**Subject: Column palletizing robot for our filling halls**

We fill mineral powders into hoppers and bags, and people still lift both. We want a column palletizing robot with a gripper for hoppers and a clamp for trays, about 60 a year for our plants. Please supply one hopper with each.

The payload is 50 kg: powder plus our own shut-off valve. The hopper must hold at least 25 litres, wash clean and end in an 89 mm pipe, onto which our valve clamps. Hoppers stand between 0.85 and 1.45 m from the column's centre, over an arc of 280°. Their rims are 1.0 to 3.0 m above the floor. With a full hopper, half a turn may take 3 s and a metre of lift 2 s.

The clamp lifts 600 x 400 trays to ISO 3394, up to 10 kg, with rims 0.5 to 2.5 m above the floor. You may choose where the tray table stands.

Later we will fit our own 30 kg bag gripper and stack 50 kg bags on floor pallets, at the same distances. A bag is 100 mm thick and a pallet 150 mm high. The tool face must therefore follow ISO 9409-1-125-6-M10.

The halls are indoors, 5 to 40 °C and dusty. We have 4.5 m of clear height, measured over everything that moves, and a plot 1.15 m square for the footing on a concrete floor. The hoist lifts 1.25 tonnes. Supply is 380 V three-phase, with 6.8 kW for the motors, and air at 6 bar. The control cabinet stands outside the fence, so all leads must unplug at the robot.

If power or air fails, or someone presses stop, nothing may fall.

## Design

**What the loads come to**

The 50 kg payload is only part of what the arm carries. I allow 8 kg for the hopper and 31 kg for the gripper, so 89 kg hangs at the wrist. With about 67 kg of forearm and 180 kg of carriage, inner arm and tray clamp, the lift carries some 340 kg, or 3.3 kN. A 10 kg tray makes it 3.4 kN. At full stretch the column's foot sees about 2.9 kN m (89 kg at 1.6 m, 67 kg at 1.1 m, 180 kg at 0.45 m). For the grip I take the payload at 2 g, which is 490 N on each jaw.

**A level arm on a lift**

A jointed arm that swings up and down would hold the load against gravity at every joint and need a linkage to keep the tool level. I let one vertical slide do all the lifting. Turn, elbow and wrist then have vertical axes and only accelerate mass. A telescopic arm would also work, but its tail would stick out behind the column. A folding arm has none.

The links are 720 and 880 mm, so the reach is 1,600. With the elbow at 125° the tool comes in to 752 mm (√(720² + 880² − 2·720·880·cos 55°)). The column turns ±160°.

**A column stiff enough for the reach**

The column is a 300 x 300 x 6 tube in S355. With the carriage near the top, about 3.2 m up, the tube's tilt lowers the tool by 0.7 mm (2.9 kN m x 3.2 m / EI x 1.6 m). A 200 mm tube of the same wall would give 2.4 mm and leave no room for rails 250 apart. Stress is small: about 7 MPa where the 160 mm hand hole weakens the back wall.

It stands on a slewing ring with a 400 mm raceway, sunk in a pan below the base plate. A wiper closes the turntable's rim against dust. Eight welded feet take sixteen M16 floor anchors.

**Lifting 340 kg without dropping it**

A belt or chain can part. A rack cannot let go that way, so the lift runs on a module 3 rack. A 3.1 kW motor gives 15 N m through 10:1 and a 30 mm pitch radius: 5 kN, or 4.7 kN after losses. The motor's rotor feels like another 300 kg at the rack, so the 1.3 kN to spare accelerates at 2 m/s² and a metre takes 1.9 s at 0.63 m/s. The brake holds 10.7 kN (32 x 10 / 0.03). A counterweight would relieve the motor but add its mass to the column, so there is none.

Four runner blocks, 370 mm apart in height, carry the arm's moment of about 2.3 kN m. That is 3.1 kN a block, against a rating of 38.7 kN.

**Turn, elbow and wrist**

- **Turn:** The outstretched, loaded arm and the motor's rotor have about 400 kg m². Reaching 90°/s in 0.5 s takes 1,260 N m. The 2.3 kW motor gives 1,300 through a 20:1 reducer and an 18-tooth pinion on 120 teeth. The reducer then sees 195 N m of its 230.
- **Elbow:** About 103 kg m², a fifth of it the motor's rotor, must reach 99°/s in 0.4 s, which takes 445 N m. A 1 kW motor on a 121:1 cycloidal reducer gives 460, and the reducer is rated at 784.
- **Wrist:** Roughly 3 kg m² needs 30 N m to reach 169°/s in 0.3 s. A 0.4 kW motor gives 95 through a belt and an 80:1 strain wave unit rated at 118. I choose the unit for its own crossed roller bearing and its hollow shaft, through which the sensor leads pass. The motor sits 400 mm back along the forearm.

The motors total 6.8 kW. Polyurethane buffers end the turn, elbow and lift.

**Carrying a hopper by its rim**

Two jaws that squeeze the drum with 1,000 N each would hold about 600 N at a friction of 0.3. Hopper and payload at 2 g weigh 1,140 N, so friction fails. The hopper therefore has a 420 mm rim over a 388 mm drum, and the rim lies on the upper jaw plates. Two guided cylinders press it down so that it cannot bounce. Each C bracket sees about 16 MPa (395 N from payload, hopper and the two cylinders, at 130 mm on a 55 x 19 section). A check valve on each jaw cylinder keeps the jaws shut if air is lost.

The hopper is stainless 304, polished, with a spun cone whose wall stands 63° from the horizontal. It holds about 30 litres.

**The tray clamp**

The clamp hangs under the inner arm, centred 495 mm from the column's axis. Its fingers reach 35 mm below the frame and close 28 mm a side, until the lips lie 20 mm under the tray's rim. Without air nothing else would hold the fingers shut, so each cylinder has a check valve, as the jaw cylinders have. The tray table must reach in over the base plate.

**Plate and tube, ground after welding**

At 60 a year I avoid patterns and dies. Nearly everything structural is laser-cut plate, folded sheet or sawn tube in S235, welded. Welding pulls plates out of true, so seats start 0.5 mm over their thickness and are ground afterwards, with bores finished in the same set-up. Rails and rack lie against ground bars. The forearm is a folded 5 mm channel with a 6 mm roof, 160 x 120, at about 14 MPa at its root under 2 g. Gripper plates and brackets are aluminium 6061, to save weight at the wrist. Motors, reducers, ring, rails, rack, cylinders and valves are bought.

**Leads that turn, rise and fold**

Leads and hose unplug at the back of the base. All but the leads of three switches in the pan and a short earth wire rise through the slewing ring and twist inside the column. Most leave by its back wall and hang in one free loop to an arm on the carriage. Those for the forearm arch over the elbow. The two connectors differ in size, so they cannot be swapped. Valves sit on the forearm and beside the tray clamp, close to their cylinders.

**Putting it up and keeping it running**

Feet and base plate are anchored first. The column, with ring and pan already under it, is craned in and bolted down from above. Then come the turn drive, the carriage, the forearm built on the bench, the tray clamp and the gripper. The turn drive lifts out upward. Before the lift motor comes off, the carriage must be set down on its buffer, because the brake goes with the motor.

**Check against the brief**

- **Payload, 50 kg:** met by calculation: the lift carries 3.4 kN of its 4.7, and the C brackets see 16 MPa, where 6061-T6 yields at about 240. With some 4 kg for the valve, a brimful hopper of powder above about 1.5 kg/l is overweight, so heavy powders must be filled by weight.
- **Hopper, 25 litres, 89 mm pipe:** met, about 30 litres and an 89 mm spout; one comes with each robot. It has no closure of its own. Washing is to be tested: the steel is polished, but the rim reaches 62 mm inward over the drum, and a narrow flat ledge surrounds the 74 mm outlet. If powder stays there, the rim must narrow, with its cylinders moved outward, and the cone must lose its ledge.
- **Distances, 0.85 to 1.45 m over 280°:** distances met, 0.752 to 1.6 m. The column turns through 320° without a tray table. Whether the full 280° remains with one is to be tested on the hall's layout (see trays). Inside about 1.0 m the tray frame cannot swing past a standing hopper unless the carriage first rises about 0.52 m. With rims above about 2.88 m (3.40 − 0.52) it cannot rise that far, so high stands close in are missed: the column must grow by 0.12 m, for which rails, rack and hall have room.
- **Rim heights, 1.0 to 3.0 m:** met, 0.82 to 3.40 m between the limit switches. Above a rim at 3.0 m only 0.40 m of lift remains, less than the hopper's depth of 0.47 m, so as drawn the highest stands must open to one side. Can yours? If not, the column must grow by 0.07 m plus your valve's length.
- **Half a turn in 3 s, a metre in 2 s:** 2.5 s and 1.9 s calculated, to be tested.
- **Trays:** height met, with lips from 0.30 to 2.89 m. The grip and the 10 kg are to be tested, because the rim must overhang by 20 mm and ISO 3394 does not fix that. How far does yours? The lips must be fitted to it before release. On its table the tray reaches to 295 mm from the column's axis, while the turn motor stands out by about 360 and the cable loop, with the arm that carries it, by about 410. The column's back therefore cannot turn past the table, which costs part of the turn. If less than 280° is left, the table must draw back while the column turns, by more than 115 mm (410 − 295) plus the outward swing of the free loop. I put that at 150 mm (about 0.1 g at 90°/s, on up to 1.5 m of hanging cable); it is still to be measured.
- **Bags:** tool face (six M10 on a 125 mm circle) and distances met, and 80 kg is below the 89 kg allowed. The load on the wrist's bearing from a deep gripper's longer lever has yet to be calculated. Floor pallets are missed for a short gripper. The tool face stops 977 mm above the floor, so the first layer needs a gripper about 730 mm deep. Can yours be built that deep within its 30 kg?
- **Clear height, 4.5 m:** met, about 4.1 m over the elbow's cables with the lift at its top.
- **Footing, 1.15 m square:** met, 1,014 mm over the soles.
- **Hoist, 1.25 t:** met, about 930 kg in all from the model's volumes and listed weights, to be weighed.
- **Supply and unplugging:** met: 2.3 + 3.1 + 1 + 0.4 = 6.8 kW at 380 V, cylinders sized for 6 bar, and two connectors that unplug at the base.
- **Dust, 5 to 40 °C:** to be tested. Rails and rack are bare and rely on wipers and an oiled felt pinion. If dust wears them, they need bellows, which the model lacks.
- **Nothing falls:** met for the hopper, and for trays once their grip is proven (see trays), as check valves keep jaws and fingers shut without air. Missed for the lift, which has a single brake. It needs a second, spring-applied one on the carriage that grips the rails; its force and weight are still to be worked out.
- **Lift buffers:** over their rating. A full-speed hit brings about 205 J (635 kg with the rotor at 0.63 m/s, and 24 mm of drop) against a rating of 200 J. If the motor still pushes, at its drive's limit of 7 kN, it is about 370 J (7 kN x 24 mm more). The limit switches trip first; to be tested. Buffers with a higher rating must take their place, no thicker than these, because the rack's teeth stand 4 mm beside them. As their travel adds to the drop and to the motor's push, the energy has to be worked out again. Longer ones of the same grade will not do: they push back with 8.3 kN on average (200 J / 24 mm), less than the 10.3 kN of weight and motor.

The model that follows has neither the lift's second brake nor the new buffers nor the taller column yet. I hold back its release until all three are in and the lips fit your trays.

design.py (build123d, millimetres) builds the pieces and their assembly, and ends with product, the parts list, where each made piece names the folder of its shop programs. Its other words: bodies: what moves as one, the first standing still; joins: how the copies of a body hold; joints: a tree, each at 0 in the pose drawn; stops: copies that meet at the end of a range; couples: gears, screws, belts and cables; cables: drawn only; order: each copy with the way it comes from, and how far; show: about six seconds of the product at work; stands: false if it is held, hung or bolted down; mounted: what a wall, door or bench holds; yearly: how many are made in a year; spec: the ratings, loads, sizes and flows of such a product; turn: leaves its place by turning; drives: what moves each axis; tools: tool points with their payload. Part 1 of 5:

FILE: design.py
"""Column palletizing robot: turning column, rack lift, folding arm, a gripper that carries a loose hopper by its rim, and a tray clamp."""
import math
from collections import namedtuple
from functools import cache

from build123d import *


def circle_of(pcd, count, start=0, at=(0, 0)):
    turns = [math.radians(start + 360 * k / count) for k in range(count)]
    return [(at[0] + pcd / 2 * math.cos(t), at[1] + pcd / 2 * math.sin(t)) for t in turns]


def corners_of(across, along, at=(0, 0)):
    return [(at[0] + i * across / 2, at[1] + j * along / 2) for i in (-1, 1) for j in (-1, 1)]


def row_of(pitch, count, middle=0):
    return [middle + pitch * (k - (count - 1) / 2) for k in range(count)]


def polar(radius, angle):
    return circle_of(2 * radius, 1, angle)[0]


# ---- Standards
SIDES = (-1, 1)
CLEAR = {4: 4.5, 5: 5.5, 6: 6.6, 8: 9, 10: 11, 12: 13.5, 16: 17.5}  # ISO 273 clearance holes
PITCH = {4: 0.7, 5: 0.8, 6: 1, 8: 1.25, 10: 1.5, 12: 1.75, 16: 2}
HEAD = {4: (7, 3), 5: (8.5, 4), 6: (10, 5), 8: (13, 6), 10: (16, 8), 12: (18, 10), 16: (24, 14)}  # ISO 4762: head, key
SUNK = 2.24  # ISO 10642 head, in thread diameters
SINK_16 = (26, 17)  # DIN 974 counterbore, M16
DRILL_POINT = 0.3  # of 118 degrees, in diameters
LEAD_IN = 0.8  # chamfer of bores and spigots
EDGE_BREAK = 0.4
PLAY = 0.04  # comes off every spigot
GRIND = 0.5  # comes off a seating face
SEAT_PLATE = 20 - GRIND
LOCK_WASHER = (11, 6.4, 0.7)  # DIN 6797 A, M6: bites through the paint
DOWEL, DOWEL_L, DOWEL_TIGHT, DOWEL_FREE = 10, 20, 9.97, 10.02  # round and diamond pins are ground to m6: pressed into one reamed hole, sliding into the other
DOWEL_DEEP, DOWEL_STUB = DOWEL_L / 2 + 1, 6  # blind holes keep the pins captive; a pin stands only a stub into a thin plate
G18, G14 = (9.73, 0.907), (13.16, 1.337)  # air ports G1/8 and G1/4: diameter, pitch
GLAND_THREAD, SWITCH_THREAD = (20, 1.5), (12, 1)
Plug = namedtuple("Plug", "thread length collar collar_h key")
ACCESS_PLUG, DRAIN_PLUG = Plug((24, 1.5), 14, 29, 4, 12), Plug((10, 1), 8, 14, 3, 5)  # DIN 908

# ---- Axes
TURN_RANGE, ELBOW_RANGE, WRIST_RANGE = 160, 125, 180
INNER_ARM, FOREARM = 720, 880
ELBOW_POSE = -3

# ---- Base
BASE, BASE_T, BASE_TOP, BASE_CORNER, BASE_BORE = 870, 20, 145, 8, 720
BAR_W, BAR_T = 50, 20
FOOT_OFFSET, FOOT_SCREWS = 235, 90
POST_W, POST_WALL, POST_CORNER, CAP_T = 150, 4, 6, 15
SOLE_W, SOLE_D, SOLE_T, SOLE_OUT, SOLE_CORNER = 175, 140, 15, 27, 8
FOOT_RIB, FOOT_RIB_T = (60, 72, 8), 8  # foot, height, tip
ANCHOR_HOLE, ANCHOR_SPAN, ANCHOR_OUT, ANCHOR_H = 18, 100, 38, 55  # floor anchors M16
FOOT_LINE = (BASE - BAR_W) / 2
BAR_Z = BASE_TOP - BASE_T - BAR_T
POST_H = BAR_Z - CAP_T - SOLE_T
FOOT_HOLES = [s * FOOT_OFFSET + x for s in SIDES for x in row_of(FOOT_SCREWS, 2)]
ANCHORS = [(x, -ANCHOR_OUT) for x in row_of(ANCHOR_SPAN, 2)]
PANEL_W, PANEL_H, PANEL_T = 310, 130, 5  # connector plate at the back
PANEL_SCREWS = [(x, PANEL_H - BASE_T / 2) for x in row_of(130, 3)]
PANEL_ROW, AIR_INLET_X, EARTH_AT = 30, -137, (110, 72)
Connector = namedtuple("Connector", "x size cut screws")  # heavy-duty connectors of two sizes, so that neither lead fits the other's
SIGNAL_16B, POWER_24B = Connector(-60, (113, 43), (86, 35), corners_of(103, 32)), Connector(76, (140, 43), (112, 35), corners_of(130, 32))
CONNECTOR_H, CONNECTOR_IN = 28, 12
DUMP_VALVE, DUMP_KNOB, PADLOCK = 36, (30, 8, 22), 7  # shuts off and vents all air

# ---- J1: pan, slewing ring and turntable
FLANGE_OD, FLANGE_T, PAN_ID = 820, 12, 696
FLANGE_BOLTS = [p for s in SIDES for p in circle_of(770, 4, 45 + 11 * s)]
PAN_WALL, PAN_HOLE = 8, 390
TABLE_D, TABLE_TOP, TABLE_HOLE = 690, 170, 260  # cable hole
TABLE_Z = TABLE_TOP - SEAT_PLATE
SLEW_H, SLEW_RING_H, SLEW_RACE, SLEW_BORE, SLEW_BALL, SLEW_GAP = 56, 42, 400, 325, 20, 3
SLEW_Z = TABLE_Z - SLEW_H
SLEW_OUTER_PCD, SLEW_INNER_PCD = 445, 355
SLEW_OUTER, SLEW_INNER = circle_of(SLEW_OUTER_PCD, 16, 11.25), circle_of(SLEW_INNER_PCD, 12, 15)  # the inner screws stand clear of the column's wall and weld
SLEW_DOWELS, PAN_DOWELS = circle_of(SLEW_INNER_PCD, 2), circle_of(SLEW_OUTER_PCD, 2)  # a round pin and a diamond pin for each ring
ACCESS_HOLES = circle_of(SLEW_OUTER_PCD, 2)  # in the turntable, to tighten the outer ring's screws
TURN_MODULE, SLEW_TEETH, TURN_TEETH = 4, 120, 18
DRIVE_ANGLE, DRIVE_RADIUS, PINION_HOLE = -21, TURN_MODULE * (SLEW_TEETH + TURN_TEETH) / 2, 90
TURN_DRIVE = Rot(0, 0, DRIVE_ANGLE) * Pos(0, DRIVE_RADIUS)
DRIVE_PLATE, DRIVE_PLATE_T, DRIVE_PAD = (200, 130), 12 - 2 * GRIND, (206, 142)  # carries the turn reducer on a ground pad
DRIVE_SCREWS, DRIVE_DOWELS = corners_of(168, 80), circle_of(168, 2)
HOME_RADIUS, HOME_ANGLE, OVERTRAVEL = 333, 135, TURN_RANGE + 2  # the flag's edge trips a switch 1.5 degrees before its middle
HOME_AT, OVERTRAVEL_AT = polar(HOME_RADIUS, HOME_ANGLE), [polar(HOME_RADIUS, HOME_ANGLE + s * OVERTRAVEL) for s in SIDES]
Buffer = namedtuple("Buffer", "d h thread stud")
TURN_BUFFER, ELBOW_BUFFER = Buffer(80, 80, 12, 18), Buffer(63, 63, 10, 28)
LUG_ANGLE, STOP_RADIUS = 106, 405
LUG_FROM, LUG_L, LUG_T, LUG_H, LUG_STEP, LUG_STUD_Z = 240, 205, 40, 80, (105, 6), 46  # the step passes over the flange's screws
STOP_BLOCK, STOP_WEDGE, STOP_PLAY, STOP_SCREWS = (80, 64, 100), 15, 0.2, [(x, 0) for x in row_of(44, 2)]  # keyed in a notch of the flange
STOP = Rot(0, 0, LUG_ANGLE + 180) * Pos(FLANGE_OD / 2, 0)
SEAL_H, SEAL_SQUEEZE = 5, 0.75  # wiper round the turntable's rim
GREASE_WAYS, GREASE_WAY = [polar(r, 22.5) for r in (192, 240)], 4  # to the raceway and onto the teeth

# ---- Column
COLUMN, COLUMN_WALL, COLUMN_CORNER, COLUMN_TOP = 300, 6, 12, 3820
FACE = COLUMN / 2
GUSSET, GUSSET_T, GUSSET_Y = (130, 930, 12), 8, 133  # foot, height, tip
BOX_W, BOX_D, BOX_T, BOX_LID = 286, 55, 6, 8
CAP_W, CAP_BACK, CAP_PLATE, CAP_TAB = 400, 40, 12, 54
CAP_HOLES = [(s * 183, y) for s in SIDES for y in row_of(58, 6, 20)]
STOP_RIB, STOP_RIB_T = [(-200, 0), (145, 0), (145, 5), (-60, 30), (-150, 30), (-200, 5)], 10  # on the top flange, over the buffer's tab
TOP_GUSSET, TOP_GUSSET_Y = (40, 80, 8), 95
CHANNEL, CHANNEL_Z = (50, 37, 5), 1930  # lifting channels: height, flange, wall
GLAND_Y, GLAND_Z = (-30, -70), 1100  # the turn motor's leads leave by the left wall
HAND_HOLE, HAND_HOLE_Z, ENTRY_Z = 160, (760, 3690), 2350  # in the back wall
COVER_D, COVER_T, COVER_SCREWS = 200, 4, circle_of(180, 4, 45)
ENTRY_UP, ENTRY_DOWN, ENTRY_REACH = 48, 50, 90  # the cables' window, and the shelves from which they hang inside and outside
SWITCH_X, SWITCH_Z, SWITCH_L, SWITCH_GAP = 28, (450, 3690), 75, 3.5

# ---- J2: rails, rack and carriage
Rail = namedtuple("Rail", "w h waist pitch screw sink_d sink high gap block_w body_w flange steel_l length along across thread deep")
RAIL_30 = Rail(28, 26, 20.5, 80, 8, 14, 12, 42, 6, 90, 58, 16, 70, 97.4, 52, 72, 10, 14)  # profile rail 30, flanged block
RAIL_20 = Rail(20, 17.5, 14.6, 60, 5, 9.5, 8.5, 30, 4.6, 44, 44, 8, 65.2, 92.2, 50, 32, 5, 7)  # profile rail 20, long block
MIDDLE_PAIR = 44  # a flanged block's two middle screws
RAIL_X, RAIL_Z, RAIL_END, LEFT_RAIL, RIGHT_RAIL = 125, 320, 25, 3490, 3580
RAIL_JOINT, JOINT_BEVEL = 3265, 0.5  # each rail is two matched lengths, butted between two screws
SEAT_W, SEAT_T = 30, 16 - GRIND
DATUM_T, DATUM_H, DATUM_SHOULDER = 6, 20, 5  # bars beside the seats, ground with them; rails and rack lie against them
SEAT_FACE = FACE + SEAT_T
BLOCK_FACE = SEAT_FACE + RAIL_30.high
RAIL_HOLES = list(range(RAIL_END, LEFT_RAIL, RAIL_30.pitch))
LIFT_MODULE, LIFT_TEETH = 3, 20
RACK, RACK_TEETH, RACK_X, RACK_SCREW_X = 29, 378, 45, 63
RACK_STEP = math.pi * LIFT_MODULE
RACK_L = RACK_TEETH * RACK_STEP
RACK_HOLES = row_of(125, 28, RACK_L / 2)
PINION_X, PINION_Z = RACK_X + LIFT_MODULE - LIFT_MODULE * LIFT_TEETH / 2, 1150
RACK_Z = PINION_Z - 88 * RACK_STEP
SEAT_CORE = 6.8  # the core holes of the seats' M8 threads go on through the column's wall, so that the taps run out
SEAT_CORES = [(s * RAIL_X, RAIL_Z + z) for s in SIDES for z in RAIL_HOLES] + [(RACK_SCREW_X, RACK_Z + z) for z in RACK_HOLES]
BACKLASH = 0.12
FELT_UP, FELT_W, FELT_AXLE, FELT_COLLAR = 14 * RACK_STEP, 20, 12, (20, 16)  # felt pinion that oils the rack
CARRIAGE_W, CARRIAGE_Z, CARRIAGE_H = 380, 965, 472
CARRIAGE_FACE = BLOCK_FACE + SEAT_PLATE
BLOCK_Z = (1025, 1395)  # runner blocks behind the carriage plate
BLOCK_DOWELS = [(RAIL_X + (RAIL_30.block_w + DOWEL) / 2, z - PINION_Z) for z in BLOCK_Z]  # the right blocks lie against them
EYE_SCREWS = [(s * 45, BLOCK_Z[1] + RAIL_30.along / 2 - PINION_Z) for s in SIDES]  # they close the threads for the lifting eyes
LOOP_R, LOOP_Z = 130, 1140  # the cable loop's bend behind the column, with slack for the whole lift
CABLE_ARM_W, CABLE_ARM_T, CABLE_ARM_X = 64, 10, row_of(36, 3, 107)  # holds the loop's moving end
DOG, DOG_L, DOG_X, DOG_HOLES, DOG_Z = (40, 45), 190, 16, (20, 55, 90), (1055, 1330)  # stop dogs behind the carriage plate
LIFT_BUFFER, RAPPER_PAD = Buffer(50, 80, 10, 28), Buffer(30, 20, 8, 10)
LIFT_DOWN = RAIL_Z + LIFT_BUFFER.h - (DOG_Z[0] - DOG_L)
LIFT_UP = COLUMN_TOP - LIFT_BUFFER.h - (DOG_Z[1] + DOG_L)

# ---- Inner arm
ARM_W, CHEEK_T, FRONT_T, FRONT_Z = 290, 10, 8, 1220
DECK_TOP, DECK_NOSE, DECK_CUT = 1355, 855, 32
DECK_Z = DECK_TOP - SEAT_PLATE
DECK_WINDOW, DECK_WINDOW_AT, DECK_CLAMP = (170, 120, 40), (10, 395), (10, 290)  # the cables go down the window and come up the clamp
FLOOR_Z, FLOOR_T, FLOOR_END = 973, 12, 665
CHEEK_END, CHEEK_KNEE = DECK_NOSE - DECK_CUT, 1135
WINDOW, WINDOW_CORNER = [(-430, 1270), (-340, 1110), (-385, 1045), (-590, 1045), (-668, 1125), (-668, 1270)], 35

# ---- Bought drives, insides
Servo = namedtuple("Servo", "side length flange spigot spigot_h pcd screw shaft shaft_l key socket")
TURN_SERVO = Servo(130, 250, 12, 110, 5, 145, 8, 22, 57, 6, 23)
LIFT_SERVO = TURN_SERVO._replace(length=285)
ELBOW_SERVO = TURN_SERVO._replace(length=200)
WRIST_SERVO = Servo(60, 135, 7, 50, 3, 70, 5, 14, 30, 5, 15)
SOCKET_H, SOCKET_THREAD, PLUG_L = 14, 8, 1.8  # plug length in thread diameters
GEARBOX, GEARBOX_BODY, GEARBOX_FLANGE, GEARBOX_SPIGOT, GEARBOX_PCD, ADAPTER_H = 130, 120, 15, 110, 150, 45
ADAPTER_TURN = 45  # the motor stands askew to the reducer's flange, so that a key passes down to the flange's screws
Gearbox = namedtuple("Gearbox", "ratio length shoulder face")  # shoulder: from the flange to the pinion; face: the pinion's width
TURN_GEARS, LIFT_GEARS = Gearbox(20, 170, 41.5, 42), Gearbox(10, 135, 28, 32)
JOURNAL, SHAFT_THREAD, SPLINE, SPLINE_MODULE, SPLINE_TEETH = 50, 18, 35, 2, 16  # DIN 5480 W35 x 2 x 16
FLANGE_SCREWS, ADAPTER_SCREWS = circle_of(GEARBOX_PCD, 4, 45), circle_of(TURN_SERVO.pcd, 4, 45 + ADAPTER_TURN)
GEAR_ROOM, GEAR_ROOM_Z, CARRIER_T, SUN, PLANET, HUB = 96, 30, 12, 23, 34, 40
END_WASHER, PINION_RECESS = (42, 5), (43, 5.5)

# ---- J3: cycloidal reducer, measured from its output face
RV_SEAT, RV_FLANGE, RV_FLANGE_T, RV_BODY, RV_BORE, RV_TOP, RV_SKIRT, RV_RATIO = 60, 222, 15, 188, 160, 72, 6, 121
RV_CARRIER, RV_PILOT, RV_THREAD = 140, 50, 18
RV_CASE_SCREWS, RV_CARRIER_SCREWS, RV_DOWEL = circle_of(206, 16, 11.25), circle_of(120, 12, 15), (0, 42)
RV_BEARING_Z, RV_BEARING_H, RV_DISC_Z, RV_DISC_H = (14, 56), 12, (28, 41.5), 12.5
RV_PINS, RV_PIN, RV_DISC, RV_LOBE, RV_THROW = 40, 8, 147, 7, 1.5
RV_CRANKS, RV_POSTS, RV_CRANK, RV_CAM, RV_POST = circle_of(84, 3), circle_of(96, 3, 60), 18, 28, 26
RV_GEAR_Z, RV_GEAR_H, RV_MODULE, RV_GEAR_TEETH, RV_INPUT_D, RV_INPUT_SHANK = 74, 8, 1.5, 42, 17.5, 30
RV_FILL, RV_DRAIN, RV_VENT, VENT_HOLE = (-11, 0), (9, 0), (74, 0), 14  # grease goes in and drains at the bottom, and overflows at the top
ELBOW_ZERO = (95, 95)  # a pin through deck and seat sets the axis to zero
RV_GROOVE, RV_RING = (183.2, 4, 66), (183, 3)
GREASE_CAP, GREASE_CAP_RIM, GREASE_CAP_H, GREASE_CAP_ROOF, GREASE_CAP_WALL, GREASE_CAP_HOLE = 172, 4, 24, 10, 6, 176
LIP_SEAL, LIP_SEAL_H, LIP_SEAL_Z = 47, 7, 16.5  # shaft seal 30 x 47 x 7
NECK_D, NECK_H, NECK_SEAT, NECK_BEARING, NECK_RACE = 66, 61, 25, (52, 25, 15), 33.6  # two 6205 in the cap centre the input gear on the reducer
Clip = namedtuple("Clip", "groove wide t edge")
SHAFT_CLIP, BORE_CLIP, CLIP_Z = Clip(23.9, 1.3, 1.2, 30), Clip(55, 2.15, 2, 46), NECK_SEAT + 2 * NECK_BEARING[2]  # DIN 471 25, DIN 472 52
CAP_RING, CAP_REBATE, CAP_PLAY = (183, 2), (182.5, 1.4), 0.2  # O-ring between the reducer's case and the grease cap
CAP_Z, GEAR_PLAY, GEAR_SCREW = RV_TOP + CAP_PLAY, 1.5, (5, 12)
COUPLING, COUPLING_HUB, COUPLING_DISC, COUPLING_TENON, COUPLING_GAP = 50, 22, 16, (10, 6), 0.4  # Oldham coupling: takes up the welded housing's offset
INPUT_KEY, KEYWAY_DEPTH = (6, 6, 18), 3.5  # DIN 6885 A
TONGUE, TONGUE_WALL, TONGUE_CORNER, TONGUE_R = (120, 80, 73), 8, 12, 205  # the elbow's stop, under the forearm
ELBOW_STOP, ELBOW_STOP_HIGH, ELBOW_STOP_ANGLE = (80, 40, 70), 39, 128  # the buffer is spent before the tool reaches the column
ELBOW_STOPS = [Rot(0, 0, s * ELBOW_STOP_ANGLE) * Pos(s * (TONGUE[0] / 2 + ELBOW_BUFFER.h + ELBOW_STOP[1] / 2), -TONGUE_R) * Rot(0, 0, s * 90) for s in SIDES]

# ---- Forearm
HOUSING, HOUSING_CUT, SHELL_T, SHELL_H, SHELL_BEND, ELBOW_TOP_T = 270, 50, 6, 152, 8, 12 - GRIND
ELBOW_SEAT_Z = DECK_TOP + RV_SEAT
SHELL_Z = ELBOW_SEAT_Z + SEAT_PLATE
ELBOW_MOTOR_Z = SHELL_Z + SHELL_H + ELBOW_TOP_T
MOTOR_HUB_Z = ELBOW_MOTOR_Z - ELBOW_SERVO.shaft_l - DECK_TOP
GEAR_HUB_Z = MOTOR_HUB_Z - COUPLING_GAP - COUPLING_DISC
VENT_L = ELBOW_MOTOR_Z + ELBOW_SERVO.flange - DECK_TOP - CAP_Z - GREASE_CAP_H
BEAM_W, BEAM_H, BEAM_Z, BEAM_T, BEAM_BEND, ROOF_T = 160, 120, 1435, 5, 6, 6
ROOF_TOP = BEAM_Z + BEAM_H
NOSE_BACK, NOSE_TIP, NOSE_CUT, WRIST_SEAT_T = 80, 95, 32, 15 - GRIND
BEAM_L = FOREARM - NOSE_BACK - HOUSING / 2
ARM_RIB_Z, ARM_RIB_T, ARM_RIB_END = 1502, 6, 320  # between the housing's corners and the forearm's sides
BELT_WINDOW, BELT_WINDOW_END, LID_W, LID_END, LID_T = 100, 320, 136, 334, 4  # service lid over the wrist pulley and the belt
LID_SCREWS = [(s * 60, y) for s in SIDES for y in row_of(100, 4, 150)]
SADDLE_Y, SADDLE_L, SADDLE_TOP, SADDLE_H, SADDLE_T = 540, 285, 1584, 60, 4
SADDLE_SCREW_Y, SADDLE_SCREW_Z = (570, 785), 1536
SADDLE_PLAY = 0.7  # each side of the forearm, for the scatter of both folds and their paint; the screws spring the legs in
CLAMP_PLATE, CLAMP_HIGH, CLAMP_Y = (104, 52), 32, 280  # holds the cables that come over the elbow
VALVE_Y, SENSOR_BOX_Y, SENSOR_BOX = 715, 590, (110, 50, 30)
SENSOR_BOX_SCREWS = [(x, 0) for x in row_of(96, 2)]

# ---- J4: belt and hollow strain wave unit 32
BELT_SPAN, BELT_W, BELT_T, BELT_PITCH, BELT_DROP, BELT_GROOVE = 400, 15, 1.75, 5, 0.57, 3.2  # HTD 975-5M
MOTOR_TEETH, WRIST_TEETH, WAVE_RATIO = 30, 40, 80
PULLEY_Z, PULLEY_H, PULLEY_RIM, PULLEY_HUB, PULLEY_RECESS = 1528, 20, 1.5, (33, 8), 7.5
MOTOR_PLATE, MOTOR_PLATE_T, MOTOR_PLATE_SCREWS, MOTOR_PLATE_SLOT, PULLEY_WINDOW = (104, 116), 12, corners_of(80, 80), 12, 66
TENSION_LUG, TENSION_GAP = (36, 14, 8), 10  # a screw draws the motor plate toward this lug
WAVE_OD, WAVE_FLANGE, WAVE_BODY, WAVE_UP, WAVE_DOWN, WAVE_OUT, WAVE_OUT_D = 147, 11, 115, 32.5, 24, 25, 97
WAVE_SHAFT, WAVE_SHAFT_L, WAVE_BORE, WAVE_IN, WAVE_IN_D, WAVE_IN_THREAD, WAVE_OUT_THREAD = 44, 65.5, 36, 39.5, 54, 4.5, 7.5
WAVE_CASE_SCREWS, WAVE_OUT_SCREWS, WAVE_IN_SCREWS = circle_of(132, 12, 15), circle_of(72, 12), circle_of(45, 6)
SPACER_SKIRT, REGISTER = (60, 8), 3
SPACER_H = PULLEY_Z + REGISTER - (BEAM_Z + WAVE_IN)
GUIDE_TUBE, GUIDE_BORE, GUIDE_HEAD, GUIDE_L, GUIDE_SCREWS = 33, 27, (58, 4), 150, circle_of(46, 2)
TOOL_FLANGE, TOOL_RECESS, TOOL_SCREWS, TOOL_DOWEL = 160, (80, 8), circle_of(125, 6), polar(62.5, 90)  # ISO 9409-1-125-6-M10
TOOL_FLANGE_T, FLANGE_COLLAR, FLANGE_SINK, TOOL_PILOT, TOOL_PILOT_H = 18, 110, (9.5, 5.5), 50, 5
FLANGE_REGISTER, FLANGE_BORE = 0.8, 46  # the flange centres on the unit's output, clear of its case and its spinning shaft
WRIST_ZERO = (-62, 62)  # a pin through tool plate and seat sets the axis to zero
TOOL_FLANGE_Z = BEAM_Z - WAVE_OUT - TOOL_FLANGE_T

# ---- Tool
FRAME_L, FRAME_W, TOOL_PLATE_L, TOOL_PLATE_T, END_PLATE_T = 754, 260, 430, 10, 8
PROFILE, SLOT, SLOT_LIP, SLOT_ROOM, SLOT_DEPTH, PROFILE_VOID, PROFILE_CORE = 45, 10, 4, 20, 12.5, 6, 6.8  # 45 x 45 profile, slot 10, two sides closed
SLOT_NUT = (20, 15, 6)
FRAME_TOP = TOOL_FLANGE_Z - TOOL_PLATE_T
FRAME_Z, FRAME_Y = FRAME_TOP - PROFILE, (FRAME_W - PROFILE) / 2
PLATE_SCREWS = [(x, s * FRAME_Y) for x in row_of(128, 4) for s in SIDES]
JAW_RAIL_L, JAW_RAIL_X, JAW_BLOCK_X = 220, 265, 228  # jaw guides under the frame
JAW_RAIL_HOLES = row_of(RAIL_20.pitch, 4)
SLIDE_L, SLIDE_T = 110, 10
SLIDE_Z = FRAME_Z - RAIL_20.high - SLIDE_T
C_BACK, C_TOP_X, C_TOE_X, C_H, C_ARM, C_BAR, C_T, C_CORNER, C_ROOT = 310, 175, 225, 132, 24, 19, 55, 10, 6
JAW_POST, JAW_POST_H, JAW_Z, JAW_T, JAW_BACK, JAW_W, PAD_W = 20, 91, 1121, 8, 287, 240, 8
JAW_POST_X = C_TOE_X - JAW_POST / 2
TOE_Z = SLIDE_Z - C_H + C_BAR / 2
Air = namedtuple("Air", "side bore screws screw rod rod_out rod_screw rod_thread")
JAW_AIR = Air(65.5, 50, corners_of(46.5, 46.5), 8, 16, 28, 10, 16)  # ISO 21287, 50 x 50, rod extended by 20
TRAY_AIR = Air(54.5, 40, corners_of(38, 38), 6, 12, 22, 8, 14)  # ISO 21287, 40 x 50, rod extended by 15
CYLINDER_L, STROKE, PISTON, END_WALL, PORT_END, PORT_DEPTH = 95, 50, 20, 12, 8, 7
CYLINDER_X, CYLINDER_Z, GRIP_RESERVE = 180, 1345, 3
BRACKET_W, BRACKET_T, BRACKET_HOLE, BRACKET_SCREWS = 70, 15, 22, row_of(20, 2)
LUG_W, LUG_D, LUG_OVER, LUG_SCREWS = 40, 20, 14, row_of(24, 2)
LUG_X = CYLINDER_X + JAW_AIR.rod_out + GRIP_RESERVE
PORT_HOLE = 18
RAPPER, RAPPER_GUIDE, RAPPER_GUIDE_X, RAPPER_BORE, RAPPER_SCREW_X = (93, 42, 97), 16, 33, 25, 17  # guided cylinder 25 x 20: holds the hopper's rim down on the jaws
RAPPER_STROKE, RAPPER_CHAMBER, RAPPER_PLATE, RAPPER_OUT, RAPPER_SINK = 20, 58, (100, 36, 12), 21, 7
RAPPER_ROD, RAPPER_PISTON, RAPPER_LIFT = 12, 12, 18  # the pad meets the rim 2 before the stroke ends
RAPPER_PORTS, RAPPER_HOLES = [(0, y) for y in row_of(20, 2)], row_of(20, 3, -62.5)
RAPPER_WAY, RAPPER_WAY_Y, RAPPER_WAY_TOP = 3, 16.5, 10  # the second port's air way runs past the bore to the rod side
DRUM, DRUM_H, SKIN, RING_D, RING_T, RING_BORE = 388, 122, 1.5, 420, 4, 260
CONE_H, CONE_RIM, CONE_FOOT, CONE_HOLE, CONE_BEND = 292, 12, 96, 74, 4
SPOUT, SPOUT_WALL, SPOUT_H = 89, 2, 38
RING_TOP = JAW_Z + 2 * JAW_T + JAW_POST_H + RING_T  # the rim lies on the upper jaw plates, so the grip needs no friction
CONE_Z = RING_TOP - RING_T - DRUM_H - CONE_RIM - CONE_H

# ---- Tray clamp under the carriage
TUBE, TUBE_WALL, TUBE_CORNER, VENT, KEY_HOLE = 50, 5, 8, 5.5, 18
TRAY_W, TRAY_D, TRAY_Y, TRAY_TOP = 770, 390, -495, 800
TRAY_BEAM_X, TRAY_BEAM_BACK, TRAY_SCREW_Y = 115, -240, (-400, -560)  # fastening to the arm
TRAY_RAIL_Y = row_of(TRAY_D - TUBE, 2, TRAY_Y)
TRAY_POST_Y = row_of(TRAY_D + TUBE, 2, TRAY_Y)
TRAY_RAIL_HOLES, TRAY_BLOCK_X = row_of(RAIL_20.pitch, 12), 338
TRAY_JAW_X, TRAY_JAW, TRAY_JAW_T, TRAY_JAW_RIB, TRAY_RIB_T = 290, (95, 72), 4, (70, 60, 8), 6
TRAY_RIBS = (25, 135)  # from each end of a jaw
FINGER_X, FINGER_W, FINGER_H, FINGER_TOP, FINGER_LIP = 332, 220, 115, 34, 24  # reach through the frame and under the rim of a 600 x 400 tray, ISO 3394
FINGER_SCREW_X, FINGER_SCREW_Y = 309, row_of(60, 4)
HELD_TRAY = 600  # ISO 3394
TRAY_RESERVE = STROKE - (FINGER_X - TRAY_JAW_T - HELD_TRAY / 2)  # stroke that is left when the fingers lie against the tray
TRAY_CYLINDER_Y, TRAY_CYLINDER_Z = -610, 872
EAR, EAR_T = (55, 138), 10
SHELF, SHELF_T, SHELF_Z, SHELF_Y = (250, 165), 6, 905, -280
SHELF_RIB = (150, 60, 8)  # under the shelf
SHELF_CUT = 40  # off the corner that passes the left rail
SHELF_FRONT, TRAY_BOX_X, TRAY_VALVE_X, REGULATOR_X = 55, -176, -272, -364

# ---- Cable clamps and earth screws
CLAMP, CLAMP_CUT, CLAMP_SCREWS = (96, 44, 20), (66, 34, 3), [(x, 0) for x in row_of(84, 2)]
CLAMP_WAYS = [(x, y) for x in row_of(16, 4) for y in row_of(16, 2)] + [(x, 0) for x in row_of(16, 3)]
GROMMETS = (12, 7, 9, 7, 9, 7, 7, 10, 5, 5, 5)  # each way grips its own cable
COLUMN_BOND, DECK_BOND, ROOF_BOND, TOOL_BOND = (0, ENTRY_Z + 130), (120, 380), (-45, 530), (62, -62)

# ---- Air parts
MANIFOLD_D, MANIFOLD_H, MANIFOLD_END, VALVE_PITCH, VALVE, COIL = 70, 21, 16, 22, (18, 60, 27), (19, 28, 27)
VALVE_PORTS, SMALL_SOCKET, COIL_TUBE, COIL_NUT = row_of(22, 2), 12, 8, (14, 5)
REGULATOR, REGULATOR_NECK, REGULATOR_BOWL, REGULATOR_KNOB = 40, (30, 1.5), (34, 60), (28, 28)
Fitting = namedtuple("Fitting", "tube port hexagon high")
FITTING_6, FITTING_10 = Fitting(6, G18, 13, 19), Fitting(10, G14, 17, 25)
CHECK_VALVE, PILOT_TUBE, PILOT_PORT, PILOT_Z, BLEED_BUTTON = FITTING_6._replace(high=26), 4, (9, 14), 20, (6, 11)
BRANCH_H, BRANCH_WAYS, PANEL_NUT, GLAND_H = 40, [(x, 0) for x in row_of(19, 2)], (36, 6), 27

UP = (Align.CENTER, Align.CENTER, Align.MIN)
HANG = (Align.CENTER, Align.CENTER, Align.MAX)
FRONT, BACK, LEFT, RIGHT, DOWN = Rot(90, 0, 0), Rot(-90, 0, 0), Rot(0, -90, 0), Rot(0, 90, 0), Rot(180, 0, 0)  # where a piece's z points
SIDEWAYS = Plane.YZ.location


# ---- Features that many pieces share
def on(place, points, z=0):
    return [place * Pos(x, y, z) for x, y in points]


def level(z):
    return Pos(0, 0, z)


def holes(points, d, face=Location(), depth=None):
    with Locations(*on(face, points)):
        Hole(d / 2, depth)


def blind_taps(points, d, face, depth):
    holes(points, d, face, depth)
    holes(points, d - PITCH[d], face, depth + 3 * PITCH[d])


def sunk_holes(points, screw, face):
    with Locations(*on(face, points)):
        CounterSinkHole(CLEAR[screw] / 2, SUNK * screw / 2, counter_sink_angle=90)


def seat_bore(at, d, face, depth=None):
    """A bore that takes a spigot, with its lead-in."""
    with Locations(face * Pos(*at)):
        Hole(d / 2, depth)
        Cone(d / 2, d / 2 + LEAD_IN, LEAD_IN, align=HANG, mode=Mode.SUBTRACT)


def counterbores(points, screw, sink, face):
    with Locations(*on(face, points)):
        CounterBoreHole(CLEAR[screw] / 2, sink[0] / 2, sink[1])


def disc(d, low, high, at=((0, 0),), mode=Mode.ADD):
    with Locations(*on(level(low), at)):
        Cylinder(d / 2, high - low, align=UP, mode=mode)


def half_section(*points):
    with BuildSketch(Plane.XZ) as section:
        Polygon(*points, align=None)
    return section.sketch


def tube_section(w, h, wall, corner, plane=Plane.XY):
    with BuildSketch(plane) as section:
        RectangleRounded(w, h, corner)
        RectangleRounded(w - 2 * wall, h - 2 * wall, corner - wall, mode=Mode.SUBTRACT)
    return section.sketch


def bent_section(outside, t, radius, plane=Plane.XY):
    """A strip of thickness t inside the corners given, which run counter-clockwise."""
    points = [Vector(p) for p in outside]
    normals = [Vector(0, 0, 1).cross(b - a).normalized() for a, b in zip(points, points[1:])]
    inside = [p + (m + n) * t / (1 + m.dot(n)) for p, m, n in zip(points, normals[:1] + normals, normals + normals[-1:])]
    with BuildSketch(plane) as section:
        with BuildLine():
            FilletPolyline(*points, radius=radius + t)
            FilletPolyline(*inside, radius=radius)
            Line(points[0], inside[0])
            Line(points[-1], inside[-1])
        make_face()
    return section.sketch


def raise_sketch(sketch, amount):
    extrude(sketch, amount=amount, dir=(0, 0, 1))


def outline(points, corner=0, rounded=None):
    with BuildSketch() as shape:
        Polygon(*points, align=None)
        if corner:
            fillet([v for v in shape.vertices() if rounded is None or rounded(v)], corner)
    return shape.sketch


def make_rib(foot, height, tip, t, clip):
    with BuildPart() as rib:
        raise_sketch(outline([(clip, 0), (foot, 0), (foot, tip), (tip, height), (0, height), (0, clip)]), t)
    return rib.part


def make_ring(outside, bore, high):
    with BuildPart() as ring:
        Cylinder(outside / 2, high, align=UP)
        Hole(bore / 2)
    return ring.part


def make_clamp_plate(reach):
    """A cable clamp sits over its window; its welded edge lies at -reach."""
    with BuildPart() as plate:
        with BuildSketch() as shape:
            with Locations((0, -reach)):
                Rectangle(CLAMP_PLATE[0], reach + CLAMP_PLATE[1] / 2, align=(Align.CENTER, Align.MIN))
            fillet(shape.vertices().group_by(Axis.Y)[-1], SHELF_T)
            RectangleRounded(*CLAMP_CUT, mode=Mode.SUBTRACT)
        extrude(amount=SHELF_T)
        holes(CLAMP_SCREWS, 5)
    return plate.part


# ---- Base
def make_foot_sole():
    with BuildPart() as sole:
        with BuildSketch():
            RectangleRounded(SOLE_W, SOLE_D, SOLE_CORNER)
        extrude(amount=SOLE_T)
        holes(ANCHORS, ANCHOR_HOLE)
    return sole.part


def make_foot_post():
    with BuildPart() as post:
        extrude(tube_section(POST_W, BAR_W, POST_WALL, POST_CORNER), amount=POST_H)
    return post.part


def make_foot_rib():
    return make_rib(*FOOT_RIB, FOOT_RIB_T, FOOT_RIB_T)


def make_foot_cap():
    with BuildPart() as cap:
        Box(POST_W, BAR_W, CAP_T, align=UP)
        holes([(x, 0) for x in row_of(FOOT_SCREWS, 2)], 12)
    return cap.part


def make_base_bar():
    with BuildPart() as bar:
        with Locations((-BAR_W / 2, 0)):
            Box(BASE - BAR_W, BAR_W, BAR_T, align=UP)
        holes([(x, 0) for x in FOOT_HOLES], CLEAR[12])
    return bar.part


def make_base_plate():
    with BuildPart() as plate:
        with BuildSketch():
            RectangleRounded(BASE, BASE, BASE_CORNER)
            Circle(BASE_BORE / 2, mode=Mode.SUBTRACT)
        extrude(amount=BASE_T)
        for side in range(4):
            sunk_holes([(x, -FOOT_LINE) for x in FOOT_HOLES], 12, Rot(0, 0, 90 * side) * level(BASE_T))
        holes(FLANGE_BOLTS, 16)
        holes(STOP_SCREWS, 16, STOP)
        blind_taps([(x, 0) for x, _ in PANEL_SCREWS], 6, Pos(0, BASE / 2, BASE_T / 2) * BACK, 14)
    return plate.part


def make_connector_plate():
    with BuildPart() as plate:
        with BuildSketch():
            with Locations((0, PANEL_H / 2)):
                RectangleRounded(PANEL_W, PANEL_H, PANEL_T)
            for kind in (SIGNAL_16B, POWER_24B):
                with Locations((kind.x, PANEL_ROW)):
                    RectangleRounded(*kind.cut, PANEL_T / 2, mode=Mode.SUBTRACT)
        extrude(amount=PANEL_T)
        holes(PANEL_SCREWS + [EARTH_AT], CLEAR[6])
        for kind in (SIGNAL_16B, POWER_24B):
            holes(kind.screws, 4, Pos(kind.x, PANEL_ROW))
        holes([(AIR_INLET_X, PANEL_ROW)], GLAND_THREAD[0])
    return plate.part


def stop_outline(play=0):
    """A wedge, so that a buffer meets it squarely at half its stroke."""
    deep, wide, _ = STOP_BLOCK
    half = lambda x: wide / 2 + play + x * math.tan(math.radians(STOP_WEDGE))
    x = deep / 2 + play
    return outline([(-x, -half(-x)), (x, -half(x)), (x, half(x)), (-x, half(-x))])


def make_pan_flange():
    with BuildPart() as flange:
        with BuildSketch():
            Circle(FLANGE_OD / 2)
            add(STOP * stop_outline(STOP_PLAY), mode=Mode.SUBTRACT)
        extrude(amount=FLANGE_T)
        Hole(PAN_ID / 2)
        holes(FLANGE_BOLTS, CLEAR[16])
    return flange.part


def make_pan_wall():
    return make_ring(PAN_ID + 2 * PAN_WALL, PAN_ID, BASE_TOP - SLEW_Z)


def make_pan_floor():
    with BuildPart() as floor:
        Cylinder(PAN_ID / 2 + PAN_WALL, SEAT_PLATE, align=UP)
        Hole(PAN_HOLE / 2)
        holes(SLEW_OUTER, 12)
        holes(PAN_DOWELS, DOWEL_TIGHT, level(SEAT_PLATE), DOWEL_DEEP)
        holes([HOME_AT, *OVERTRAVEL_AT], SWITCH_THREAD[0])
    return floor.part


def make_stop_block():
    with BuildPart() as block:
        raise_sketch(stop_outline(), STOP_BLOCK[2])
        counterbores(STOP_SCREWS, 16, SINK_16, level(STOP_BLOCK[2]))
    return block.part


# ---- Column
def make_turntable():
    with BuildPart() as table:
        Cylinder(TABLE_D / 2, SEAT_PLATE, align=UP)
        Hole(TABLE_HOLE / 2)  # cable way
        holes(SLEW_INNER, 12)
        holes(SLEW_DOWELS, DOWEL_TIGHT, depth=DOWEL_DEEP)
        with Locations(TURN_DRIVE * level(SEAT_PLATE)):
            Box(*DRIVE_PAD, GRIND, align=HANG, mode=Mode.SUBTRACT)
        holes([(0, 0)], PINION_HOLE, TURN_DRIVE)
        holes(DRIVE_SCREWS, 12, TURN_DRIVE)
        holes(DRIVE_DOWELS, CLEAR[4], TURN_DRIVE)  # pilots, through which the pins are driven out
        holes(DRIVE_DOWELS, DOWEL_TIGHT, TURN_DRIVE * level(SEAT_PLATE - GRIND), DOWEL_L - DOWEL_STUB)
        with Locations(*on(TURN_DRIVE, DRIVE_DOWELS, SEAT_PLATE - GRIND - DOWEL_L + DOWEL_STUB)):
            Cone(0, DOWEL_TIGHT / 2, DRILL_POINT * DOWEL, align=HANG, mode=Mode.SUBTRACT)
        holes(ACCESS_HOLES, ACCESS_PLUG.thread[0])
        holes([HOME_AT], 8)
        holes(GREASE_WAYS, 6)
    return table.part


def make_drive_plate():
    with BuildPart() as plate:
        with BuildSketch():
            RectangleRounded(*DRIVE_PLATE, COLUMN_CORNER)
        extrude(amount=DRIVE_PLATE_T)
        seat_bore((0, 0), GEARBOX_SPIGOT, level(DRIVE_PLATE_T))
        holes(FLANGE_SCREWS, 8)
        holes(DRIVE_SCREWS, CLEAR[12])
        holes(DRIVE_DOWELS, DOWEL_FREE, depth=DOWEL_STUB + GRIND)
    return plate.part


def make_column_tube():
    front, back, left = (level(-TABLE_TOP) * wall for wall in (Pos(0, -FACE) * FRONT, Pos(0, FACE) * FRONT, Pos(-FACE, 0) * SIDEWAYS))
    with BuildPart() as tube:
        extrude(tube_section(COLUMN, COLUMN, COLUMN_WALL, COLUMN_CORNER), amount=COLUMN_TOP - TABLE_TOP)
        holes([(SWITCH_X, z) for z in SWITCH_Z], SWITCH_THREAD[0], front, COLUMN_WALL)
        holes(SEAT_CORES, SEAT_CORE, front, COLUMN_WALL)
        holes([(y, GLAND_Z) for y in GLAND_Y], GLAND_THREAD[0], left, COLUMN_WALL)
        holes([COLUMN_BOND], 6, back, COLUMN_WALL)
        for z in (*HAND_HOLE_Z, ENTRY_Z):
            holes([(0, z)], HAND_HOLE, back, COLUMN_WALL)
            holes(COVER_SCREWS, 6, back * Pos(0, z), COLUMN_WALL)
    return tube.part


def make_hand_hole_cover():
    with BuildPart() as cover:
        Cylinder(COVER_D / 2, COVER_T, align=UP)
        holes(COVER_SCREWS, CLEAR[6])
    return cover.part


def make_entry_cover():
    with BuildPart() as cover:
        add(make_hand_hole_cover())
        with BuildSketch():
            with Locations((0, ENTRY_UP)):
                RectangleRounded(*CLAMP_CUT)
        extrude(amount=COVER_T, mode=Mode.SUBTRACT)
        holes(CLAMP_SCREWS, 5, Pos(0, ENTRY_UP))
    return cover.part


def make_cable_shelf():
    return make_clamp_plate(ENTRY_REACH)


def make_gusset():
    return make_rib(*GUSSET, GUSSET_T, GUSSET_T)


def make_top_gusset():
    return make_rib(*TOP_GUSSET, GUSSET_T, GUSSET_T)


BOX_PATH = [(-BOX_W / 2, 0), (-BOX_W / 2, -BOX_D), (BOX_W / 2, -BOX_D), (BOX_W / 2, 0)]


def make_pedestal_box():
    with BuildPart() as box:
        raise_sketch(bent_section(BOX_PATH, BOX_T, SHELL_BEND), RAIL_Z - BOX_LID - TABLE_TOP)
    return box.part


def make_pedestal_lid():
    with BuildPart() as lid:
        raise_sketch(outline(BOX_PATH, SHELL_BEND + BOX_T, lambda v: v.Y < 0), BOX_LID)
        holes([(RACK_SCREW_X, -BOX_D / 2)], CLEAR[8])  # vent
    return lid.part


def make_top_flange():
    with BuildPart() as flange:
        with BuildSketch():
            with Locations((0, CAP_BACK / 2)):
                RectangleRounded(CAP_W, COLUMN + CAP_BACK, BASE_CORNER)
            with Locations((DOG_X, -FACE)):  # the upper buffer meets this tab
                RectangleRounded(CAP_TAB, 2 * BOX_D, COLUMN_CORNER)
        extrude(amount=CAP_PLATE)
        holes(CAP_HOLES, CLEAR[12])
    return flange.part


def make_stop_rib():
    with BuildPart() as rib:
        raise_sketch(outline(STOP_RIB), STOP_RIB_T)
    return rib.part


def make_lifting_channel():
    high, deep, wall = CHANNEL
    with BuildPart() as channel:
        with BuildSketch():
            Rectangle(high, deep, align=(Align.CENTER, Align.MIN))
            with Locations((0, wall)):
                Rectangle(high - 2 * wall, deep, align=(Align.CENTER, Align.MIN), mode=Mode.SUBTRACT)
        extrude(amount=FACE, both=True)
    return channel.part


def make_seat(taps, from_datum):
    """The ground side of its datum bar lies on y = 0."""
    with BuildPart() as seat:
        with Locations((0, GRIND)):
            Box(LEFT_RAIL, SEAT_W, SEAT_T, align=(Align.CENTER, Align.MIN, Align.MIN))
        holes([(x - LEFT_RAIL / 2, from_datum) for x in taps], RAIL_30.screw)
    return seat.part


RACK_TAPS = [RACK_Z - RAIL_Z + x for x in RACK_HOLES]


def make_rail_seat():
    return make_seat(RAIL_HOLES, RAIL_30.w / 2)


def make_rack_seat():
    return make_seat(RACK_TAPS, RACK_X + RACK - RACK_SCREW_X)


def make_datum_bar():
    with BuildPart() as bar:
        with Locations((0, GRIND)):
            Box(LEFT_RAIL, DATUM_T, DATUM_H, align=(Align.CENTER, Align.MAX, Align.MIN))
        with Locations(level(DATUM_H)):
            Box(LEFT_RAIL, GRIND, DATUM_SHOULDER, align=(Align.CENTER, Align.MIN, Align.MAX), mode=Mode.SUBTRACT)
    return bar.part


LUG_FACES = [Pos(STOP_RADIUS - LUG_FROM, s * LUG_T / 2, LUG_STUD_Z) * way for s, way in zip(SIDES, (FRONT, BACK))]


def make_turn_lug():
    with BuildPart() as lug:
        Box(LUG_L, LUG_T, LUG_H, align=(Align.MIN, Align.CENTER, Align.MIN))
        with Locations((LUG_L, 0)):
            Box(LUG_STEP[0], LUG_T, LUG_STEP[1], align=(Align.MAX, Align.CENTER, Align.MIN), mode=Mode.SUBTRACT)
        holes([(0, 0)], TURN_BUFFER.thread, LUG_FACES[0])
    return lug.part


# ---- Carriage and inner arm
def block_holes(rail):
    middle = [(x, 0) for x in row_of(MIDDLE_PAIR, 2)] if rail.block_w > rail.body_w else []
    return corners_of(rail.along, rail.across) + middle


BLOCK_SCREWS = [(s * RAIL_X + across, z + along - PINION_Z) for s in SIDES for z in BLOCK_Z for along, across in block_holes(RAIL_30)]
DOG_SCREWS = [(DOG_X, z + s * x - PINION_Z) for s, z, pair in zip(SIDES, DOG_Z, (DOG_HOLES[:2], DOG_HOLES[1:])) for x in pair]  # each dog uses two of its three threads
CABLE_ARM_SCREWS, CABLE_ARM_Y, LOOP_Y = [(x, 0) for x in CABLE_ARM_X], BLOCK_FACE + SEAT_PLATE / 2, FACE + COVER_T + ENTRY_REACH
ARM_CLAMP = (2 * LOOP_R, CABLE_ARM_Y + LOOP_Y)


def make_carriage_plate():
    with BuildPart() as plate:
        with BuildSketch():
            with Locations((0, CARRIAGE_Z + CARRIAGE_H / 2 - PINION_Z)):
                RectangleRounded(CARRIAGE_W, CARRIAGE_H, BASE_CORNER)
        extrude(amount=SEAT_PLATE)
        holes(BLOCK_SCREWS + DOG_SCREWS, CLEAR[10])
        seat_bore((PINION_X, 0), GEARBOX_SPIGOT, level(SEAT_PLATE))
        holes(FLANGE_SCREWS, 8, Pos(PINION_X, 0) * Rot(0, 0, ADAPTER_TURN))
        holes(BLOCK_DOWELS, DOWEL_TIGHT)
        holes(EYE_SCREWS + [(PINION_X, FELT_UP)], 10)
        blind_taps(CABLE_ARM_SCREWS, 8, Pos(0, CARRIAGE_Z + CARRIAGE_H - PINION_Z, SEAT_PLATE / 2) * BACK, 18)
    return plate.part


def make_cable_arm():
    (x, y), (wide, deep), half, edge = ARM_CLAMP, CLAMP_PLATE, CABLE_ARM_W / 2, SEAT_PLATE / 2
    root, front = CABLE_ARM_X[0] - SEAT_PLATE, edge - CABLE_ARM_W
    head = [(half, -deep), (wide / 2, -deep / 2), (wide / 2, deep / 2)]
    with BuildPart() as arm:
        with BuildSketch():
            add(outline([(root, edge), (root, front), (x + half - CABLE_ARM_W, front), (x + half, edge), *[(x + a, y + b) for a, b in head],
                         *[(x - a, y + b) for a, b in head[::-1]], (x - half, edge)], CABLE_ARM_T))
            with Locations(ARM_CLAMP):
                RectangleRounded(*CLAMP_CUT, mode=Mode.SUBTRACT)
        extrude(amount=CABLE_ARM_T)
        holes(CABLE_ARM_SCREWS, CLEAR[8])
        holes(CLAMP_SCREWS, 5, Pos(*ARM_CLAMP))
    return arm.part


def make_cheek():
    low = FLOOR_Z + FLOOR_T
    with BuildPart() as cheek:
        with BuildSketch():
            with Locations((CARRIAGE_FACE, -low)):
                Polygon((-CARRIAGE_FACE, low), (-CARRIAGE_FACE, DECK_Z), (-CHEEK_END, DECK_Z), (-CHEEK_END, CHEEK_KNEE), (-FLOOR_END, low), align=None)
                add(outline(WINDOW, WINDOW_CORNER), mode=Mode.SUBTRACT)
        extrude(amount=CHEEK_T)
    return cheek.part


TRAY_SCREWS = [(s * TRAY_BEAM_X, y) for s in SIDES for y in TRAY_SCREW_Y]

def make_arm_floor():
    with BuildPart() as floor:
        Box(ARM_W, FLOOR_END - CARRIAGE_FACE, FLOOR_T, align=(Align.CENTER, Align.MAX, Align.MIN))
        holes(TRAY_SCREWS, 10, Pos(0, CARRIAGE_FACE))
    return floor.part


def make_arm_front():
    with BuildPart() as front:
        Box(ARM_W - 2 * CHEEK_T, DECK_Z - FRONT_Z, FRONT_T, align=(Align.CENTER, Align.MIN, Align.MIN))
    return front.part


def nose_path(width, back, tip, cut):
    half = width / 2
    return [(-half, back), (-half, cut - tip), (cut - half, -tip), (half - cut, -tip), (half, cut - tip), (half, back)]


def make_arm_deck():
    with BuildPart() as deck:
        with BuildSketch():
            Polygon(*nose_path(ARM_W, INNER_ARM - CARRIAGE_FACE, DECK_NOSE - INNER_ARM, DECK_CUT), align=None)
            with Locations(DECK_WINDOW_AT):
                RectangleRounded(*DECK_WINDOW, mode=Mode.SUBTRACT)
            with Locations(DECK_CLAMP):
                RectangleRounded(*CLAMP_CUT, mode=Mode.SUBTRACT)
        extrude(amount=SEAT_PLATE)
        seat_bore((0, 0), RV_PILOT, level(SEAT_PLATE))
        holes(RV_CARRIER_SCREWS, CLEAR[10])
        holes([RV_DOWEL], DOWEL_TIGHT, level(SEAT_PLATE), DOWEL_DEEP)
        for stop in ELBOW_STOPS:
            holes(STOP_SCREWS, 16, stop)
        holes(CLAMP_SCREWS, 5, Pos(*DECK_CLAMP))
        holes([ELBOW_ZERO], DOWEL_FREE)
        holes([DECK_BOND], 6)
    return deck.part


BUFFER_SEAT = Pos(0, ELBOW_STOP[1] / 2, ELBOW_STOP_HIGH) * BACK


def make_elbow_stop():
    with BuildPart() as block:
        Box(*ELBOW_STOP, align=UP)
        counterbores(STOP_SCREWS, 16, SINK_16, level(ELBOW_STOP[2]))
        holes([(0, 0)], ELBOW_BUFFER.thread, BUFFER_SEAT)
    return block.part


DOG_END = Pos(DOG_L, 0, -DOG[1] / 2) * RIGHT


def make_stop_dog():
    with BuildPart() as dog:
        Box(DOG_L, *DOG, align=(Align.MIN, Align.CENTER, Align.MAX))
        blind_taps([(x, 0) for x in DOG_HOLES], 10, Location(), 20)
        blind_taps([(0, 0)], LIFT_BUFFER.thread, DOG_END, LIFT_BUFFER.stud + 3)
    return dog.part


# ---- Forearm
SHELL_PATH = nose_path(HOUSING, 0, HOUSING / 2, HOUSING_CUT)
NOSE_PATH = nose_path(BEAM_W, NOSE_BACK, NOSE_TIP, NOSE_CUT)
BEAM_PATH = [(-BEAM_W / 2, BEAM_H - ROOF_T), (-BEAM_W / 2, 0), (BEAM_W / 2, 0), (BEAM_W / 2, BEAM_H - ROOF_T)]
SADDLE_W = BEAM_W + 2 * (SADDLE_PLAY + SADDLE_T)
SADDLE_PATH = [(SADDLE_W / 2, -SADDLE_H), (SADDLE_W / 2, 0), (-SADDLE_W / 2, 0), (-SADDLE_W / 2, -SADDLE_H)]


def housing_outline():
    return outline(SHELL_PATH[1:-1] + [(-x, -y) for x, y in SHELL_PATH[1:-1]], SHELL_BEND + SHELL_T)


def make_elbow_seat():
    with BuildPart() as seat:
        raise_sketch(housing_outline(), SEAT_PLATE)
        seat_bore((0, 0), RV_BODY, DOWN, RV_TOP - RV_SEAT + CAP_PLAY + GREASE_CAP_RIM)
        Hole(GREASE_CAP_HOLE / 2)
        holes(RV_CASE_SCREWS, 8)
        holes([ELBOW_ZERO], DOWEL_FREE)
    return seat.part


def make_elbow_shell():
    with BuildPart() as shell:
        raise_sketch(bent_section(SHELL_PATH, SHELL_T, SHELL_BEND), SHELL_H)
    return shell.part


def make_elbow_top():
    with BuildPart() as top:
        raise_sketch(housing_outline(), ELBOW_TOP_T)
        seat_bore((0, 0), ELBOW_SERVO.spigot, level(ELBOW_TOP_T))
        holes(circle_of(ELBOW_SERVO.pcd, 4, 45), ELBOW_SERVO.screw)
        holes([RV_VENT], VENT_HOLE)
    return top.part


def make_forearm_channel():
    with BuildPart() as channel:
        raise_sketch(bent_section(BEAM_PATH, BEAM_T, BEAM_BEND), BEAM_L)
        holes([(SADDLE_SCREW_Z - BEAM_Z, y - HOUSING / 2) for y in SADDLE_SCREW_Y], 5, SIDEWAYS)
    return channel.part


def make_forearm_rib():
    side, corner, t = BEAM_W / 2, HOUSING - HOUSING_CUT, ARM_RIB_T
    out = HOUSING / 2 - t
    with BuildPart() as rib:
        raise_sketch(outline([(side, side - corner), (side, -ARM_RIB_END), (side + t, -ARM_RIB_END), (out + t, out - corner - t), (out, out - corner)]), t)
    return rib.part


def make_stop_tongue():
    with BuildPart() as tongue:
        extrude(tube_section(*TONGUE[:2], TONGUE_WALL, TONGUE_CORNER), amount=TONGUE[2])
    return tongue.part


def make_clamp_bracket():
    return make_clamp_plate(CLAMP_HIGH)


def belt_outline(wide, end, corner):
    """Round about the wrist, and square toward the motor."""
    with BuildSketch() as shape:
        Circle(wide / 2)
        Rectangle(wide, end, align=(Align.CENTER, Align.MIN))
        fillet(shape.vertices().group_by(Axis.Y)[-1], corner)
    return shape.sketch
